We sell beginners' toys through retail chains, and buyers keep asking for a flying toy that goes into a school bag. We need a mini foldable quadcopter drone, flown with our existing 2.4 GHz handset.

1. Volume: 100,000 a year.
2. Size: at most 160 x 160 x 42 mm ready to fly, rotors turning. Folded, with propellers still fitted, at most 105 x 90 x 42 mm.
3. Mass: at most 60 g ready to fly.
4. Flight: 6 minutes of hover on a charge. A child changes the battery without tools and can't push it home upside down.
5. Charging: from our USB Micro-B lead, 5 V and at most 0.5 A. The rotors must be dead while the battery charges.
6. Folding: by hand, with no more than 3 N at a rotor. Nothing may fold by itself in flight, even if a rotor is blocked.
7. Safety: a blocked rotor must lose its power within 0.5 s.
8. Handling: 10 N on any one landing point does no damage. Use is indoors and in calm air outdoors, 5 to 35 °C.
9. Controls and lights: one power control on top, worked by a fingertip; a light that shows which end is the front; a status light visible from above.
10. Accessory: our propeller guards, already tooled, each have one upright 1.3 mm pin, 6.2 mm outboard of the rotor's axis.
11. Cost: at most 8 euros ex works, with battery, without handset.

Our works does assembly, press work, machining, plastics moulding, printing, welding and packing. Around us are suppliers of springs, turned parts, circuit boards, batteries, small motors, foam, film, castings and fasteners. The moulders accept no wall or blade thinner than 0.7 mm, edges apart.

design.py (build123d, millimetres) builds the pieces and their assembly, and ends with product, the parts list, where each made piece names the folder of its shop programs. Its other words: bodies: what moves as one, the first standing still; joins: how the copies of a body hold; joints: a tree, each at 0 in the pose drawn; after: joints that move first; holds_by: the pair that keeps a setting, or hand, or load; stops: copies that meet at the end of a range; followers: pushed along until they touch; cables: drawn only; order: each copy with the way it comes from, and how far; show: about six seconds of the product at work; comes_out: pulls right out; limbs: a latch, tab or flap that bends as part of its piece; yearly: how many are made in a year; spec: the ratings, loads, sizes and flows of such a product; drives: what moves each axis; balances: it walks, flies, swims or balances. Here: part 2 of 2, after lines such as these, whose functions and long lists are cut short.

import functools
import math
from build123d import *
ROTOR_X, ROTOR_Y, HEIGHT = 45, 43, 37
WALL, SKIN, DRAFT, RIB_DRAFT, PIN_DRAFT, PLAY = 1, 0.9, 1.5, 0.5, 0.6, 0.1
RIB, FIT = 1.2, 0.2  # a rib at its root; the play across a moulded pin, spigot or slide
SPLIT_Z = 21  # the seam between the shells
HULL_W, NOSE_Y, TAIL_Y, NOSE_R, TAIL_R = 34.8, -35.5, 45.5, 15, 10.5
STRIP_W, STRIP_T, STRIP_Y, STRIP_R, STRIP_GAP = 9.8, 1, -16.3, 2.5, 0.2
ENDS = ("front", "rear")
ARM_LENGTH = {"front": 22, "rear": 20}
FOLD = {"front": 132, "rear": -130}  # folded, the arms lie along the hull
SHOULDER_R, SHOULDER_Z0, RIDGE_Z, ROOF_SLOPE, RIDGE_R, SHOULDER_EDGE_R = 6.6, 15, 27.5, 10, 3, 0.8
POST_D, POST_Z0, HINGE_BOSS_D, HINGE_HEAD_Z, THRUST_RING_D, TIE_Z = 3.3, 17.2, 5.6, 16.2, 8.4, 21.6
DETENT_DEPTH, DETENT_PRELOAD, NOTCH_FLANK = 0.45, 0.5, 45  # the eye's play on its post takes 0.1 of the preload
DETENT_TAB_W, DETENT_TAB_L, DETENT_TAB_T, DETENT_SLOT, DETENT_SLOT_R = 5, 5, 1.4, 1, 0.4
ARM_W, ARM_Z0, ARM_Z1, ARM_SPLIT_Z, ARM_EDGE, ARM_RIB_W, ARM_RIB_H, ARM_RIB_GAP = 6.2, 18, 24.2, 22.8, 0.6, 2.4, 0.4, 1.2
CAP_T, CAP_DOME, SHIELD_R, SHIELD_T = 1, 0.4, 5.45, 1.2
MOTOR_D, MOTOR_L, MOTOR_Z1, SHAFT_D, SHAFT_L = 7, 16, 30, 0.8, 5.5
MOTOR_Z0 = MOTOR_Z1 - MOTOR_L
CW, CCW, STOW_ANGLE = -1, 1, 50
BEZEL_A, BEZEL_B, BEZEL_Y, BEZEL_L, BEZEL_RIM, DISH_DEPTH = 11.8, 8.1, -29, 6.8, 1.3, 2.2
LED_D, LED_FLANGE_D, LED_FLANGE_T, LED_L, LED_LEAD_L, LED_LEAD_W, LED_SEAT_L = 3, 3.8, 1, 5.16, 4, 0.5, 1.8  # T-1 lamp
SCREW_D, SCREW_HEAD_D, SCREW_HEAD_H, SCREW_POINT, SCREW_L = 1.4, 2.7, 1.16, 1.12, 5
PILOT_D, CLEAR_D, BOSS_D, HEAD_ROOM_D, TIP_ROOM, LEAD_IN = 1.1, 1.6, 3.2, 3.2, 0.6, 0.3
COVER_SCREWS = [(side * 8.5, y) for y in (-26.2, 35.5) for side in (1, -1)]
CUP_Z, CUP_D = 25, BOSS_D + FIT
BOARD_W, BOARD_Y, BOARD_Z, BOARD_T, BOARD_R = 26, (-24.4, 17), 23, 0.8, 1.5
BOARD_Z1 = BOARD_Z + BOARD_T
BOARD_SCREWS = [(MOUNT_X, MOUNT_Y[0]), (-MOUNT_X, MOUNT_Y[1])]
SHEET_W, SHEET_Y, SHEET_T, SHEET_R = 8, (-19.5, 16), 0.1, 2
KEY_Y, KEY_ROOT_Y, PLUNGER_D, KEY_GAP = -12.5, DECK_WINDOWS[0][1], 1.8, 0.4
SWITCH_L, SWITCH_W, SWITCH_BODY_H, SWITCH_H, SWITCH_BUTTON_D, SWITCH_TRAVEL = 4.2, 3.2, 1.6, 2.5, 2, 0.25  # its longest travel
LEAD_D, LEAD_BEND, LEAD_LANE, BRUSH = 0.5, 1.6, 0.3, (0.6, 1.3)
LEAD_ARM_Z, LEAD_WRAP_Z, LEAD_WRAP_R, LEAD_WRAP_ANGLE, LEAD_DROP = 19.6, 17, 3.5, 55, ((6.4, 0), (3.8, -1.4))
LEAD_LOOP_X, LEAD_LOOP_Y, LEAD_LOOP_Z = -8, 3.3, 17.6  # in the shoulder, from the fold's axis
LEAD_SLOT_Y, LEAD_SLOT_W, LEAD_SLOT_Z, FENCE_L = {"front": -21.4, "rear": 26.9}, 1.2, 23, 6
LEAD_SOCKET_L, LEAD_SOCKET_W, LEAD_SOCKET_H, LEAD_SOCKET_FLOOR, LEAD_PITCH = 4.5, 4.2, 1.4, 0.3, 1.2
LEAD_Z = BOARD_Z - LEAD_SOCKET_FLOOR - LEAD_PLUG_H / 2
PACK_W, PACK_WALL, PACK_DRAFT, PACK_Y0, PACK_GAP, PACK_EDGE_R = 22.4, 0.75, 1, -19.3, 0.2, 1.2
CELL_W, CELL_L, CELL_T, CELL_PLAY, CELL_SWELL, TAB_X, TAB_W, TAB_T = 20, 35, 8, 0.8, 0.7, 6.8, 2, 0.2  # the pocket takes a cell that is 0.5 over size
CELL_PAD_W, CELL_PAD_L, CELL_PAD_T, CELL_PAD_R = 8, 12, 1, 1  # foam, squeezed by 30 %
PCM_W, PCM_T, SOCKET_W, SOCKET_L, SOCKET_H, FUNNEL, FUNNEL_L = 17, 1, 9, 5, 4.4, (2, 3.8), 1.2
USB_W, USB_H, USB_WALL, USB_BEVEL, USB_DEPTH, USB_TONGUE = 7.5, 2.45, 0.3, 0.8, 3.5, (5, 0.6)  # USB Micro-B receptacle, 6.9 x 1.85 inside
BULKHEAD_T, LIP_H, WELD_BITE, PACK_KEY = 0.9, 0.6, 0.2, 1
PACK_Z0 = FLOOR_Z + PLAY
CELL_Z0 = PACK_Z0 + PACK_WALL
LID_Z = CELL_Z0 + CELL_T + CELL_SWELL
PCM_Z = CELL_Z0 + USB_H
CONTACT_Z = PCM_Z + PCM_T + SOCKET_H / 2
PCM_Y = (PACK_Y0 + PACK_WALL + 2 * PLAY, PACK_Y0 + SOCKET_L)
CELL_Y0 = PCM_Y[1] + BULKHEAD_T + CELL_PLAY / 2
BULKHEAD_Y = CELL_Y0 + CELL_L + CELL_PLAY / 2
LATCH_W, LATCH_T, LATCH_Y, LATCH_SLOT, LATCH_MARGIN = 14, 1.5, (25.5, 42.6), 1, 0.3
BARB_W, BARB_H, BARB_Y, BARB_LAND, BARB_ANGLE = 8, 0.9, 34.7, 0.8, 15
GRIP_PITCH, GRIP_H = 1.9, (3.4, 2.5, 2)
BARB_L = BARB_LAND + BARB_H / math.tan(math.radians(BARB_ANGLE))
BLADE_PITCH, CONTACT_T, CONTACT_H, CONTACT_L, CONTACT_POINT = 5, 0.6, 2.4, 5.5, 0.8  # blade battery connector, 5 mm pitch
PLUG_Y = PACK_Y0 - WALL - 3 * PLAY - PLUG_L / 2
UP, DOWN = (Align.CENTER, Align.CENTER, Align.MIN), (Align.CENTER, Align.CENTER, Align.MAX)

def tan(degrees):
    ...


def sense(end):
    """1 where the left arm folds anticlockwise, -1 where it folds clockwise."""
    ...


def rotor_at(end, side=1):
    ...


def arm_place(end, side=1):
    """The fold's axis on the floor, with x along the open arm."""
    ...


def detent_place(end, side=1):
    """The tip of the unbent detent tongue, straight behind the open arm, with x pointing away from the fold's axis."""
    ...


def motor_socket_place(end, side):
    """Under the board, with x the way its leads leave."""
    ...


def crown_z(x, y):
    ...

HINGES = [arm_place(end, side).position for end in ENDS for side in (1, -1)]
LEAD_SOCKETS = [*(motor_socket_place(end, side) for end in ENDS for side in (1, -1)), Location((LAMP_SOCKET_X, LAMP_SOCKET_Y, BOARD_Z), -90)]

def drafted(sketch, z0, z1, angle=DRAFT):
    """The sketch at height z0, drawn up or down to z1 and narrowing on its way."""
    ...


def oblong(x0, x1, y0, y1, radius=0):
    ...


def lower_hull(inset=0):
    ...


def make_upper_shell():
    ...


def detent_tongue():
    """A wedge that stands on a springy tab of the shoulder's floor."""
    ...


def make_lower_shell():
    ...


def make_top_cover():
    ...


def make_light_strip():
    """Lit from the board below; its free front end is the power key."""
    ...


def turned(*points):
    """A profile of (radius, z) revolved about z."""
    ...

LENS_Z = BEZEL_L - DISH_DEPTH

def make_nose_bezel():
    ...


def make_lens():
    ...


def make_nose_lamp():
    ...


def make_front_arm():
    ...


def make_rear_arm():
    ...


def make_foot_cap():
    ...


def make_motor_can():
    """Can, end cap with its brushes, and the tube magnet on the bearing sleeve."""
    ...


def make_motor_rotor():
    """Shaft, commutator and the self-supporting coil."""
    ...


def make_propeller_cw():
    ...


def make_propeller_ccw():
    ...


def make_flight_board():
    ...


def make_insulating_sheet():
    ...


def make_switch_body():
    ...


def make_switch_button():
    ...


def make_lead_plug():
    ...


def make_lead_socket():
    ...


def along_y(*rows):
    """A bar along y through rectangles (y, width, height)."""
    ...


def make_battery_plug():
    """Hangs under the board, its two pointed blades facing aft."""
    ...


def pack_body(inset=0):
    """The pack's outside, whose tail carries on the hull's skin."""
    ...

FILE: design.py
@functools.cache
def socket_notch():
    """The tray's front wall is open for the blade socket and, under it, the charge socket, and centres both."""
    with BuildPart() as notch:
        for half, z in ((SOCKET_W / 2 + PLAY, PCM_Z + PCM_T - PLAY), (USB_W / 2 + 2 * PLAY, CELL_Z0)):
            add(drafted(oblong(-half, half, PACK_Y0 - 1, PACK_Y0 + 2), LID_Z, z, RIB_DRAFT))
    return notch.part


@functools.cache
def latch():
    """A thick tongue of the tray's floor. Its barb catches in the belly; a fingertip presses the ribbed grip at its end and draws the pack out by it."""
    with BuildPart() as tongue:
        extrude(Pos(Z=PACK_Z0) * oblong(-LATCH_W / 2, LATCH_W / 2, *LATCH_Y), LATCH_T)
        with BuildSketch(Plane.YZ):
            Polygon((BARB_Y, PACK_Z0), (BARB_Y - BARB_L, PACK_Z0), (BARB_Y - BARB_LAND, PACK_Z0 - BARB_H), (BARB_Y, PACK_Z0 - BARB_H), align=None)
        extrude(amount=BARB_W / 2, both=True)
        for k, high in enumerate(GRIP_H):
            y = LATCH_Y[1] - k * GRIP_PITCH
            add(drafted(oblong(-LATCH_W / 2, LATCH_W / 2, y - BULKHEAD_T, y), PACK_Z0, PACK_Z0 - high, PACK_DRAFT))
    return tongue.part


@functools.cache
def make_battery_tray():
    wall_x, shield_x = PACK_W / 2 - PACK_WALL / 2, TAB_X - TAB_W / 2 - 2 * PLAY
    with BuildPart() as key:  # upside down, this rib meets the bay's cheek
        extrude(Pos(Z=LID_Z) * oblong(wall_x, PACK_W / 2 + PACK_KEY, PACK_Y0 + PACK_EDGE_R, TAIL_Y), -PACK_KEY)
        chamfer(key.edges().group_by(Axis.Y)[0].sort_by(Axis.Z)[0], PACK_KEY / 2)
        add(lower_hull(), mode=Mode.INTERSECT)
    with BuildPart() as tray:
        add(pack_body())
        add(pack_body(PACK_WALL), mode=Mode.SUBTRACT)
        add(key.part)
        rim = tray.faces().sort_by(Axis.Z)[-1]
        tail = rim & (Pos(Z=LID_Z) * oblong(-PACK_W, PACK_W, BULKHEAD_Y + BULKHEAD_T + PLAY, TAIL_Y + 1))
        extrude(tail, PACK_WALL, dir=(0, 0, 1))  # behind the lid, the rim is level with it
        add(drafted(oblong(-wall_x, wall_x, BULKHEAD_Y, BULKHEAD_Y + BULKHEAD_T), CELL_Z0 - PLAY, LID_Z, RIB_DRAFT))
        add(drafted(oblong(-shield_x, shield_x, PCM_Y[1], PCM_Y[1] + BULKHEAD_T), CELL_Z0, LID_Z - 2 * PLAY, RIB_DRAFT))  # backs the sockets and keeps them off the cell
        add(socket_notch(), mode=Mode.SUBTRACT)
        extrude(Pos(Z=CELL_Z0 - PLAY) * oblong(-wall_x + PLAY, wall_x - PLAY, BULKHEAD_Y + BULKHEAD_T / 2, LATCH_Y[0]), LATCH_T - PACK_WALL + PLAY)  # the latch's root
        extrude(oblong(-LATCH_W / 2 - LATCH_SLOT, LATCH_W / 2 + LATCH_SLOT, LATCH_Y[0], LATCH_Y[1] + LATCH_SLOT), CONTACT_Z, mode=Mode.SUBTRACT)
        add(latch())
    return tray.part


@functools.cache
def make_battery_lid():
    """Its lip locates it and, being wider than the tray's mouth, is the shear joint of the ultrasonic weld."""
    half, front, back = PACK_W / 2 - PACK_WALL + WELD_BITE, PACK_Y0 + PACK_WALL - WELD_BITE, BULKHEAD_Y + WELD_BITE
    with BuildPart() as lip:
        extrude(Pos(Z=LID_Z) * oblong(-half, half, front, back, PACK_EDGE_R - PACK_WALL + WELD_BITE), -LIP_H)
        chamfer(lip.edges().group_by(Axis.Z)[0], LEAD_IN)
        inner = PACK_WALL + WELD_BITE
        extrude(oblong(inner - half, half - inner, front + inner, back - inner), LID_Z, mode=Mode.SUBTRACT)
    with BuildPart() as lid:
        extrude(Pos(Z=LID_Z) * oblong(-PACK_W / 2, PACK_W / 2, PACK_Y0, BULKHEAD_Y + BULKHEAD_T), PACK_WALL)
        fillet(lid.edges().filter_by(Axis.Z).group_by(Axis.Y)[0], PACK_EDGE_R)
        chamfer(lid.edges().group_by(Axis.Z)[-1], LEAD_IN)
        add(lip.part)
    return lid.part


def make_cell():
    with BuildPart() as cell:
        with Locations((0, CELL_Y0 + CELL_L / 2, 0)):
            Box(CELL_W, CELL_L, CELL_T, align=UP)
        fillet(cell.edges().filter_by(Axis.Y), 1.5)
        for side in (1, -1):  # its tabs
            extrude(Pos(Z=USB_H + PCM_T) * oblong(side * TAB_X - TAB_W / 2, side * TAB_X + TAB_W / 2, PCM_Y[0] + 1, CELL_Y0 + 1), TAB_T)
    return cell.part


def make_cell_pad():
    with BuildPart() as pad:
        extrude(oblong(-CELL_PAD_W / 2, CELL_PAD_W / 2, -CELL_PAD_L / 2, CELL_PAD_L / 2, CELL_PAD_R), CELL_PAD_T)
    return pad.part


def make_protection_board():
    with BuildPart() as board:
        extrude(oblong(-PCM_W / 2, PCM_W / 2, *PCM_Y), PCM_T)
    return board.part


def make_battery_socket():
    """Its mouth is at y = 0; funnels lead the blades in between the sprung contacts."""
    slot = (CONTACT_T + 0.04, CONTACT_H + 2 * FIT)
    way = along_y((0, *FUNNEL), (FUNNEL_L, *slot), (SOCKET_L - 0.5, *slot))
    with BuildPart() as socket:
        extrude(oblong(-SOCKET_W / 2, SOCKET_W / 2, 0, SOCKET_L), SOCKET_H)
        add([Pos(side * BLADE_PITCH / 2, 0, SOCKET_H / 2) * way for side in (1, -1)], mode=Mode.SUBTRACT)
    return socket.part


def make_charge_socket():
    """Hangs under the module, its mouth at y = 0; the hull covers it, so the pack is charged outside the aircraft."""
    with BuildPart() as socket:
        for inset, depth, mode in ((0, SOCKET_L, Mode.ADD), (USB_WALL, USB_DEPTH, Mode.SUBTRACT)):
            with BuildSketch(Plane.XZ) as section:
                add(oblong(inset - USB_W / 2, USB_W / 2 - inset, inset, USB_H - inset))
                chamfer(section.vertices().group_by(Axis.Y)[0], USB_BEVEL - inset / 2)
            extrude(amount=-depth, mode=mode)
        extrude(Pos(Z=USB_H - 2 * USB_WALL - USB_TONGUE[1]) * oblong(-USB_TONGUE[0] / 2, USB_TONGUE[0] / 2, 0.8, SOCKET_L - 1), USB_TONGUE[1])
    return socket.part


def make_screw():
    """Pan-head thread-forming screw, its shank toward -z."""
    shank_r, head_r = SCREW_D / 2, SCREW_HEAD_D / 2
    with BuildPart() as part:
        add(turned((0, -SCREW_L), (0.15, -SCREW_L), (shank_r, SCREW_POINT - SCREW_L), (shank_r, 0), (head_r, 0), (head_r, 0.67), (0.95, SCREW_HEAD_H), (0, SCREW_HEAD_H)))
        with Locations((0, 0, SCREW_HEAD_H)):
            for turn in (0, 90):
                Box(1.4, 0.35, 0.7, rotation=(0, 0, turn), align=DOWN, mode=Mode.SUBTRACT)
    return part.part


# ---------------------------------------------------------------- The four corners: end, side, hand, the propeller's angle, its copies' number
CORNERS = {"front left": ("front", 1, CW, 159, 1), "front right": ("front", -1, CCW, 106, 1),
           "rear left": ("rear", 1, CCW, 89, 2), "rear right": ("rear", -1, CW, 42, 2)}


def rotor_places(hand, z):
    return [Location(rotor_at(end, side) + Vector(0, 0, z), angle) for end, side, way, angle, _ in CORNERS.values() if way == hand]


if __name__ == "__main__":
    nose = Location((0, BEZEL_Y, SPLIT_Z), (90, 0, 0))
    screw, can, rotor = make_screw(), make_motor_can(), make_motor_rotor()
    assembly = Compound(children=[
        Location() * make_upper_shell(),  # Upper shell-1
        Location() * make_lower_shell(),  # Lower shell-1
        Location() * make_top_cover(),  # Top cover-1
        Location() * make_light_strip(),  # Light strip-1
        nose * make_nose_bezel(),  # Nose bezel-1
        nose * Pos(Z=LENS_Z) * make_lens(),  # Lens-1
        nose * Pos(Z=-LED_FLANGE_T) * make_nose_lamp(),  # Nose lamp-1
        *[arm_place("front", side) * make_front_arm() for side in (1, -1)],  # Front arm
        *[arm_place("rear", side) * make_rear_arm() for side in (1, -1)],  # Rear arm
        *[arm_place(end, side) * Pos(X=ARM_LENGTH[end]) * make_foot_cap() for end in ENDS for side in (1, -1)],  # Foot cap
        *[place * can for place in rotor_places(CW, MOTOR_Z0)],  # Motor can CW
        *[place * rotor for place in rotor_places(CW, MOTOR_Z0)],  # Motor rotor CW
        *[place * can for place in rotor_places(CCW, MOTOR_Z0)],  # Motor can CCW
        *[place * rotor for place in rotor_places(CCW, MOTOR_Z0)],  # Motor rotor CCW
        *[place * make_propeller_cw() for place in rotor_places(CW, 0)],  # Propeller CW
        *[place * make_propeller_ccw() for place in rotor_places(CCW, 0)],  # Propeller CCW
        Location((0, 0, BOARD_Z)) * make_flight_board(),  # Flight board-1
        Location((0, 0, BOARD_Z - SHEET_T)) * make_insulating_sheet(),  # Insulating sheet-1
        Location((0, KEY_Y, BOARD_Z1)) * make_switch_body(),  # Switch body-1
        Location((0, KEY_Y, BOARD_Z1)) * make_switch_button(),  # Switch button-1
        Location((0, PLUG_Y, BOARD_Z)) * make_battery_plug(),  # Battery plug-1
        *[place * make_lead_socket() for place in LEAD_SOCKETS],  # Lead socket
        *[place * make_lead_plug() for place in LEAD_SOCKETS],  # Lead plug
        Location() * make_battery_tray(),  # Battery tray-1
        Location() * make_battery_lid(),  # Battery lid-1
        Location((0, 0, CELL_Z0)) * make_cell(),  # Cell-1
        Location((0, CELL_Y0 + CELL_L / 2, CELL_Z0 + CELL_T)) * make_cell_pad(),  # Cell pad-1
        Location((0, 0, PCM_Z)) * make_protection_board(),  # Protection board-1
        Location((0, PACK_Y0, PCM_Z + PCM_T)) * make_battery_socket(),  # Battery socket-1
        Location((0, PACK_Y0, CELL_Z0)) * make_charge_socket(),  # Charge socket-1
        *[Location((x, y, CUP_Z - WALL), (180, 0, 0)) * screw for x, y in COVER_SCREWS],  # Screw
        *[Location((x, y, BOARD_Z), (180, 0, 0)) * screw for x, y in BOARD_SCREWS],  # Screw
        *[Location((h.X, h.Y, HINGE_HEAD_Z), (180, 0, 0)) * screw for h in HINGES],  # Screw
    ])


# ---------------------------------------------------------------- What moves, and the leads
def corner_copies(name):
    """A corner's arm, foot cap, motor can, motor rotor and propeller."""
    end, side, hand, _, number = CORNERS[name]
    way = "CW" if hand == CW else "CCW"
    return (f"{end.title()} arm-{1 if side > 0 else 2}", f"Foot cap-{list(CORNERS).index(name) + 1}",
            f"Motor can {way}-{number}", f"Motor rotor {way}-{number}", f"Propeller {way}-{number}")


def fold_angle(name):
    end, side = CORNERS[name][:2]
    return side * FOLD[end]


def stowed(name, folded):
    """The rotor's turn that lays its blades aslant, beside its neighbour's."""
    _, side, _, angle, _ = CORNERS[name]
    return (side * STOW_ANGLE - angle + 90) % 180 - 90 - (fold_angle(name) if folded else 0)


def led_round(body, place, *corners):
    """Points and directions of a lead that is fixed on a body and bent round these corners."""
    corners = [(place * Pos(*corner)).position for corner in corners]
    way = [(corners[0], corners[1] - corners[0])]
    for before, corner, after in zip(corners, corners[1:], corners[2:]):
        into, out = (corner - before).normalized(), (after - corner).normalized()
        reach = LEAD_BEND * tan(into.get_angle(out) / 2)
        middle = corner + (out - into).normalized() * (math.hypot(LEAD_BEND, reach) - LEAD_BEND)
        way += [(corner - into * reach, into), (middle, into + out), (corner + out * reach, out)]
    way.append((corners[-1], corners[-1] - corners[-2]))
    return [[body, list(point), list(direction.normalized())] for point, direction in way]


def plug_way(place, pole, *reaches):
    """Points on the straight way into a lead plug, so far from its face; pole 0 is plus."""
    return [(place * Pos(LEAD_SOCKET_L / 2 + reach, (0.5 - pole) * LEAD_PITCH, LEAD_Z - BOARD_Z)).position for reach in reaches]


def motor_lead(name, pole):
    """From the end cap up the pod and along the arm, down under the eye, and round the smooth hinge boss on the side away from the fold.
    Folding winds 7 mm more of it onto the boss, out of a loose loop in the shoulder; from its slot in the hull's wall on it lies still."""
    end, side, hand = CORNERS[name][:3]
    place, length, inward, lane = arm_place(end, side), ARM_LENGTH[end], side * sense(end), 1 - 2 * pole
    brush, rise = (length - BRUSH[0], lane * BRUSH[1]), (length - (MOTOR_D / 2 + SHIELD_R - SHIELD_T) / 2, lane * LEAD_LANE)
    turn_z, arm_z, wrap_z = MOTOR_Z0 - LEAD_BEND - 0.3, LEAD_ARM_Z + lane * LEAD_LANE, LEAD_WRAP_Z + lane * LEAD_LANE
    drop = [(x, inward * y + rise[1], z) for (x, y), z in zip(LEAD_DROP, (arm_z, wrap_z))]
    wrap = Vector(LEAD_WRAP_R, 0, wrap_z).rotate(Axis.Z, -inward * LEAD_WRAP_ANGLE)
    in_arm = led_round(f"{name} arm", place, (*brush, MOTOR_Z0), (*brush, turn_z), (*rise, turn_z), (*rise, arm_z), *drop, wrap)
    loop_x, loop_z, slot_z = LEAD_LOOP_X + lane * LEAD_LANE, LEAD_LOOP_Z + lane * LEAD_LANE, LEAD_Z + lane * LEAD_LANE
    loop = [(0, -LEAD_WRAP_R, wrap_z), (loop_x, -LEAD_WRAP_R, loop_z), (loop_x, LEAD_LOOP_Y, loop_z), (loop_x, LEAD_LOOP_Y, slot_z)]
    slot = [(side * (HULL_W / 2 + reach), LEAD_SLOT_Y[end], slot_z) for reach in (1, -1.8)]
    in_hull = led_round("hull", Location(), *[(place * Pos(x, inward * y, z)).position for x, y, z in loop], *slot,
                        *plug_way(motor_socket_place(end, side), pole, 1 if end == "front" else 4, 0))
    colour = {CW: ("red", "blue"), CCW: ("white", "black")}[hand][pole]
    return {"d": LEAD_D, "finish": f"{colour} plastic", "through": in_arm + in_hull}


def lamp_lead(pole):
    """From a leg of the lamp, past the battery plug and aft under the board."""
    plug, = plug_way(LEAD_SOCKETS[-1], pole, 0)
    leg = Vector((0.5 - pole) * (LED_D - LED_LEAD_W), BEZEL_Y + LED_FLANGE_T + LED_LEAD_L / 2 + pole, SPLIT_Z + (LED_LEAD_W + LEAD_D) / 2)
    return {"d": LEAD_D, "finish": ("red plastic", "black plastic")[pole], "through": led_round("hull", Location(), leg, (plug.X, leg.Y, LEAD_Z), plug)}


def detent_limb(name):
    end, side = CORNERS[name][:2]
    place = detent_place(end, side)
    root, box = (place * Pos(DETENT_TAB_L, 0, SHOULDER_Z0 + DETENT_TAB_T / 2)).position, (place * detent_tongue()).bounding_box()
    lever = ARM_SPLIT_Z - root.Z
    return {"name": f"{name} detent", "of": "Lower shell-1", "box": [list(box.min + Vector(-PLAY, -PLAY, PLAY)), list(box.max + Vector(PLAY, PLAY, PLAY))],
            "at": list(root), "axis": list(Vector(0, 1, 0).rotate(Axis.Z, place.orientation.Z)), "range": [0, round(math.degrees((DETENT_DEPTH + DETENT_PRELOAD) / lever), 1)]}


MOTOR_NAME = "coreless DC motor 716, 3.7 V, 0.8 ohm, 4.6 A stalled, 55000 rpm unloaded, 0.8 shaft, leads with plug, "
SWITCH_NAME = "tact switch PTS810, 4.2 x 3.2 x 2.5, 4 N, 16 V 50 mA"
PACK = ["Battery tray-1", "Battery lid-1", "Cell-1", "Cell pad-1", "Protection board-1", "Battery socket-1", "Charge socket-1"]
SOCKETS, PLUGS = ([f"Lead {part}-{k + 1}" for k in range(len(LEAD_SOCKETS))] for part in ("socket", "plug"))
KEY_ANGLE = round(math.degrees((KEY_GAP + SWITCH_TRAVEL) / (KEY_ROOT_Y - KEY_Y)), 2)
LATCH_ANGLE, PACK_TRAVEL = 7, 70
ABOVE, BELOW = [0, 0, 1], [0, 0, -1]

product = {
    "name": "Folding mini quadcopter",
    "yearly": 100000,
    "pieces": {
        "Upper shell": {"folder": "upper_shell", "material": "ABS", "finish": "#202326 plastic"},
        "Lower shell": {"folder": "lower_shell", "material": "ABS", "finish": "#202326 plastic"},
        "Top cover": {"folder": "top_cover", "material": "ABS", "finish": "#303538 plastic"},
        "Light strip": {"folder": "light_strip", "material": "PC", "finish": "#4fb39b plastic"},
        "Nose bezel": {"folder": "nose_bezel", "material": "ABS", "finish": "#202326 plastic"},
        "Lens": {"folder": "lens", "material": "PC", "finish": "clear"},
        "Front arm": {"folder": "front_arm", "material": "ABS", "finish": "#1a1c1e plastic"},
        "Rear arm": {"folder": "rear_arm", "material": "ABS", "finish": "#1a1c1e plastic"},
        "Foot cap": {"folder": "foot_cap", "material": "ABS", "finish": "#1a1c1e plastic"},
        "Propeller CW": {"folder": "propeller_cw", "material": "PP", "finish": "#2c3033 plastic"},
        "Propeller CCW": {"folder": "propeller_ccw", "material": "PP", "finish": "#2c3033 plastic"},
        "Battery tray": {"folder": "battery_tray", "material": "PP", "finish": "#202326 plastic"},
        "Battery lid": {"folder": "battery_lid", "material": "PP", "finish": "#202326 plastic"},
        "Flight board": {"folder": "flight_board", "material": "FR4", "finish": "green"},
        "Insulating sheet": {"folder": "insulating_sheet", "material": "PET", "finish": "clear"},
        "Cell pad": {"folder": "cell_pad", "material": "foam", "finish": "black foam"},
        "Motor can CW": {"bought": MOTOR_NAME + "clockwise", "material": "steel", "finish": "nickel", "grams": 2.16},
        "Motor rotor CW": {"bought": MOTOR_NAME + "clockwise", "material": "steel", "finish": "steel", "grams": 0.4},
        "Motor can CCW": {"bought": MOTOR_NAME + "anticlockwise", "material": "steel", "finish": "nickel", "grams": 2.16},
        "Motor rotor CCW": {"bought": MOTOR_NAME + "anticlockwise", "material": "steel", "finish": "steel", "grams": 0.4},
        "Nose lamp": {"bought": "LED 3", "finish": "white plastic", "grams": 0.1},
        "Switch body": {"bought": SWITCH_NAME, "finish": "steel", "grams": 0.05},
        "Switch button": {"bought": SWITCH_NAME, "finish": "black plastic", "grams": 0.01},
        "Battery plug": {"bought": "blade battery connector plug, 2 poles, 5 mm pitch, 10 A, right-angle", "finish": "black plastic", "grams": 0.45},
        "Battery socket": {"bought": "blade battery connector socket, 2 poles, 5 mm pitch, 10 A", "finish": "black plastic", "grams": 0.3},
        "Charge socket": {"bought": "USB Micro-B receptacle, 5 V 1.8 A", "finish": "steel", "grams": 0.2},
        "Lead socket": {"bought": "Molex Pico-EZmate 78171-0002 socket, 2 poles, 1.2 mm pitch, 3 A", "finish": "black plastic", "grams": 0.03},
        "Lead plug": {"bought": "Molex Pico-EZmate 78172-0002 plug, 2 poles, 1.2 mm pitch, 3 A", "finish": "white plastic", "grams": 0.02},
        "Cell": {"bought": "lithium polymer pouch cell 802035, 3.7 V 500 mAh 20C", "finish": "aluminium", "grams": 11},
        "Protection board": {"bought": "one-cell lithium protection and charger module, 10 A, charges at 0.3 A from 5 V, with lamp and NTC thermistor", "finish": "green plastic", "grams": 0.2},
        "Screw": {"bought": "TAPPING 1.4x5"},
    },
    "bodies": {
        "hull": ["Upper shell-1", "Lower shell-1"],
        **{f"{name} arm": list(corner_copies(name)[:3]) for name in CORNERS},
        **{f"{name} rotor": list(corner_copies(name)[3:]) for name in CORNERS},
        "battery": PACK,
        "switch button": ["Switch button-1"],
    },
    "joins": [
        ["Lens-1", "Nose bezel-1", "glue"], ["Nose lamp-1", "Nose bezel-1", "glue"],
        ["Switch body-1", "Flight board-1", "solder"], ["Battery plug-1", "Flight board-1", "solder"], ["Battery socket-1", "Protection board-1", "solder"],
        ["Charge socket-1", "Protection board-1", "solder"],
        *[join for socket, plug in zip(SOCKETS, PLUGS) for join in ([socket, "Flight board-1", "solder"], [plug, socket, "press"])],
        ["Cell-1", "Protection board-1", "solder"],  # two seams, one tab to each pole
        ["Insulating sheet-1", "Flight board-1", "glue"], ["Cell pad-1", "Cell-1", "glue"],  # both are self-adhesive
        ["Battery lid-1", "Battery tray-1", "weld"],  # ultrasonic; the lid's lip is drawn as moulded, 0.2 into the rim that it melts
        *[join for arm_copy, cap, can, rotor, prop in map(corner_copies, CORNERS) for join in ([can, arm_copy, "press"], [cap, arm_copy, "snap"], [prop, rotor, "press"])],
    ],
    "joints": [
        *[{"name": f"{name} fold", "type": "hinge", "on": "hull", "moves": f"{name} arm", "at": list(arm_place(end, side).position + Vector(0, 0, SPLIT_Z)), "axis": ABOVE,
           "range": sorted([0, fold_angle(name)]), "holds_by": ["Lower shell-1", corner_copies(name)[0]],
           "after": {f"{other} rotor": stowed(other, False) for other in CORNERS if CORNERS[other][1] == side and other != name}} for name, (end, side, *_) in CORNERS.items()],
        *[{"name": f"{name} rotor", "type": "hinge", "on": f"{name} arm", "moves": f"{name} rotor", "at": list(rotor_at(end, side) + Vector(0, 0, MOTOR_Z1)), "axis": ABOVE}
          for name, (end, side, *_) in CORNERS.items()],
        {"name": "battery", "type": "slide", "on": "hull", "moves": "battery", "at": [0, 0, CONTACT_Z], "axis": [0, 1, 0], "range": [0, PACK_TRAVEL], "comes_out": True,
         "after": {"battery latch": LATCH_ANGLE}, "holds_by": ["Battery tray-1", "Lower shell-1"]},
        {"name": "switch", "type": "slide", "on": "hull", "moves": "switch button", "at": [0, KEY_Y, BOARD_Z1 + SWITCH_H], "axis": BELOW, "range": [0, SWITCH_TRAVEL]},
    ],
    "limbs": [
        *map(detent_limb, CORNERS),  # the stiff tongue tips about the root of the floor's tab, which is the spring; it is drawn as moulded, into its notch
        {"name": "battery latch", "of": "Battery tray-1", "box": [[-LATCH_W / 2 - 0.3, LATCH_Y[0], PACK_Z0 - GRIP_H[0] - 1], [LATCH_W / 2 + 0.3, LATCH_Y[1] + 0.3, PACK_Z0 + LATCH_T + 0.3]],
         "at": [0, LATCH_Y[0], PACK_Z0 + LATCH_T / 2], "axis": [1, 0, 0], "range": [0, LATCH_ANGLE]},
        # The key has no stop of its own: it bends on until the switch bottoms
        {"name": "power key", "of": "Light strip-1", "box": [[-STRIP_W, STRIP_Y - 1, BOARD_Z1], [STRIP_W, KEY_ROOT_Y, HEIGHT]],
         "at": [0, KEY_ROOT_Y, crown_z(0, KEY_ROOT_Y) - WALL / 2], "axis": [1, 0, 0], "range": [0, KEY_ANGLE]},
    ],
    "followers": [
        *[{"joint": f"{name} detent", "between": [f"{name} detent", corner_copies(name)[0]], "toward": -1} for name in CORNERS],
        {"joint": "switch", "between": ["Switch button-1", "power key"], "toward": -1},
    ],
    "stops": [
        *[{"joint": f"{name} fold", "at": at, "between": [corner_copies(name)[0], "Upper shell-1"]} for name in CORNERS for at in (0, fold_angle(name))],
        {"joint": "battery", "at": 0, "between": ["Battery tray-1", "Lower shell-1"]},
    ],
    # Direct drive, warm and on a half-charged cell: 1 mN m and 21,000 rpm under its propeller at full throttle, which lifts 17 g; 2.1 mN m blocked.
    "drives": [{"joint": f"{name} rotor", "by": list(corner_copies(name)[2:4]), "rated": 0.001, "peak": 0.0021, "speed": 21000 * 6} for name in CORNERS],
    "balances": True,
    # VBAT, 3.7 V: 3.3 to 4.4 A in a hover as the cell empties; 7 A, which is U1's limit, at full throttle and with still rotors.
    #   It passes the cell (10 A), its tabs, the protection module (cuts off at 10 A), socket and blade plug J1 (10 A) and the flight board.
    # Charging, 5 V, 0.3 A: through the pack's own USB socket to the module, whose thermistor lies against the cell.
    # +3V0, 3.0 V, 60 mA: regulator U4 from VBAT; feeds controller U1, gyro and accelerometer U2 (I2C) and radio U3 (SPI), all on the board.
    # Motors, 1.4 A in a hover, 2 A at full throttle, 4.3 A blocked for 0.3 s: MOSFETs Q1 to Q4 (over 10 A, 48 kHz) with flyback diodes D1 to D4,
    #   sockets M1 to M4 (3 A lasting), two 0.5 leads each; no brakes or encoders.
    # Shunt R18 gives U1 the battery's current. U1 holds it under 7 A, and stops all four motors when one has drawn a blocked rotor's current for 0.3 s.
    # Nose lamp, 10 mA: VBAT through R11 and Q5, socket J2, two 0.5 leads. The strip's lamps D7 and D8 stand on the board and are driven by U1.
    # Power key SW1 enables U4, and U1 holds that on. Each press also resets U1 through Q6, so the gates' pull-downs cut all four motors
    #   whatever its program does; after a reset with the power on, U1 lets U4 drop.
    "cables": [*[motor_lead(name, pole) for name in CORNERS for pole in (0, 1)], lamp_lead(0), lamp_lead(1)],
    "order": [
        {"put": ["Upper shell-1"]},
        {"put": ["Light strip-1"], "from": ABOVE, "travel": 15},
        {"put": ["Top cover-1"], "from": ABOVE, "travel": 15},
        {"put": [f"Screw-{k}" for k in (1, 2, 3, 4)], "from": BELOW, "travel": 20},
        {"group": "board", "steps": [
            {"put": ["Flight board-1"]},
            {"put": ["Switch body-1", "Switch button-1"], "from": ABOVE, "travel": 10},
            {"put": SOCKETS, "from": BELOW, "travel": 10},
            {"put": ["Battery plug-1"], "from": BELOW, "travel": 10},
            {"put": ["Insulating sheet-1"], "path": [[0, 0, -2], [0, 45, 0]]}]},
        {"put": ["@board"], "from": BELOW, "travel": 20},
        {"put": ["Screw-5", "Screw-6"], "from": BELOW, "travel": 20},
        {"group": "nose", "steps": [
            {"put": ["Nose bezel-1"]},
            {"put": ["Lens-1"], "from": [0, -1, 0], "travel": 10},
            {"put": ["Nose lamp-1"], "from": [0, 1, 0], "travel": 10}]},
        {"put": ["@nose"], "from": BELOW, "travel": 25},
        *[step for name in CORNERS for arm_copy, cap, can, rotor, prop in [corner_copies(name)] for step in (
            {"group": f"{name} arm", "steps": [{"put": [arm_copy]}, {"put": [can, rotor], "from": BELOW, "travel": 32}, {"put": [cap], "from": BELOW, "travel": 15}]},
            {"put": [f"@{name} arm"], "from": BELOW, "travel": 25})],
        {"put": PLUGS, "from": BELOW, "travel": 15},
        {"put": ["Lower shell-1"], "from": BELOW, "travel": 30},
        {"put": [f"Screw-{k}" for k in (7, 8, 9, 10)], "from": BELOW, "travel": 20},
        {"put": [corner_copies(name)[4] for name in CORNERS], "from": ABOVE, "travel": 10},
        {"group": "pack", "steps": [
            {"put": ["Battery tray-1"]},
            {"group": "cell", "steps": [
                {"put": ["Protection board-1"]},
                {"put": ["Charge socket-1"], "from": BELOW, "travel": 10},
                {"put": ["Battery socket-1"], "from": ABOVE, "travel": 10},
                {"put": ["Cell-1"], "from": ABOVE, "travel": 12}]},
            {"put": ["@cell"], "from": ABOVE, "travel": 15},
            {"put": ["Cell pad-1"], "from": ABOVE, "travel": 10},
            {"put": ["Battery lid-1"], "from": ABOVE, "travel": 10}]},
        {"put": ["@pack"], "from": [0, 1, 0], "travel": PACK_TRAVEL},
    ],

    "show": [
        {"move": {f"{name} rotor": stowed(name, False) for name in CORNERS}, "seconds": 0.4},
        {"move": {**{f"{name} fold": fold_angle(name) for name in CORNERS}, **{f"{name} rotor": stowed(name, True) for name in CORNERS}}, "seconds": 1.2},
        {"move": {**{f"{name} fold": 0 for name in CORNERS}, **{f"{name} rotor": stowed(name, False) for name in CORNERS}}, "seconds": 1.2},
        {"move": {"power key": KEY_ANGLE}, "seconds": 0.2},
        {"move": {"power key": 0}, "light": True, "seconds": 0.4},
        {"move": {f"{name} rotor": CORNERS[name][2] * 2160 for name in CORNERS}, "seconds": 3, "steady": True},
    ],
    "spec": {"size": [144, 140, HEIGHT], "grams": 50, "volts": 3.7, "watts": 13, "run_hours": 0.1},
}
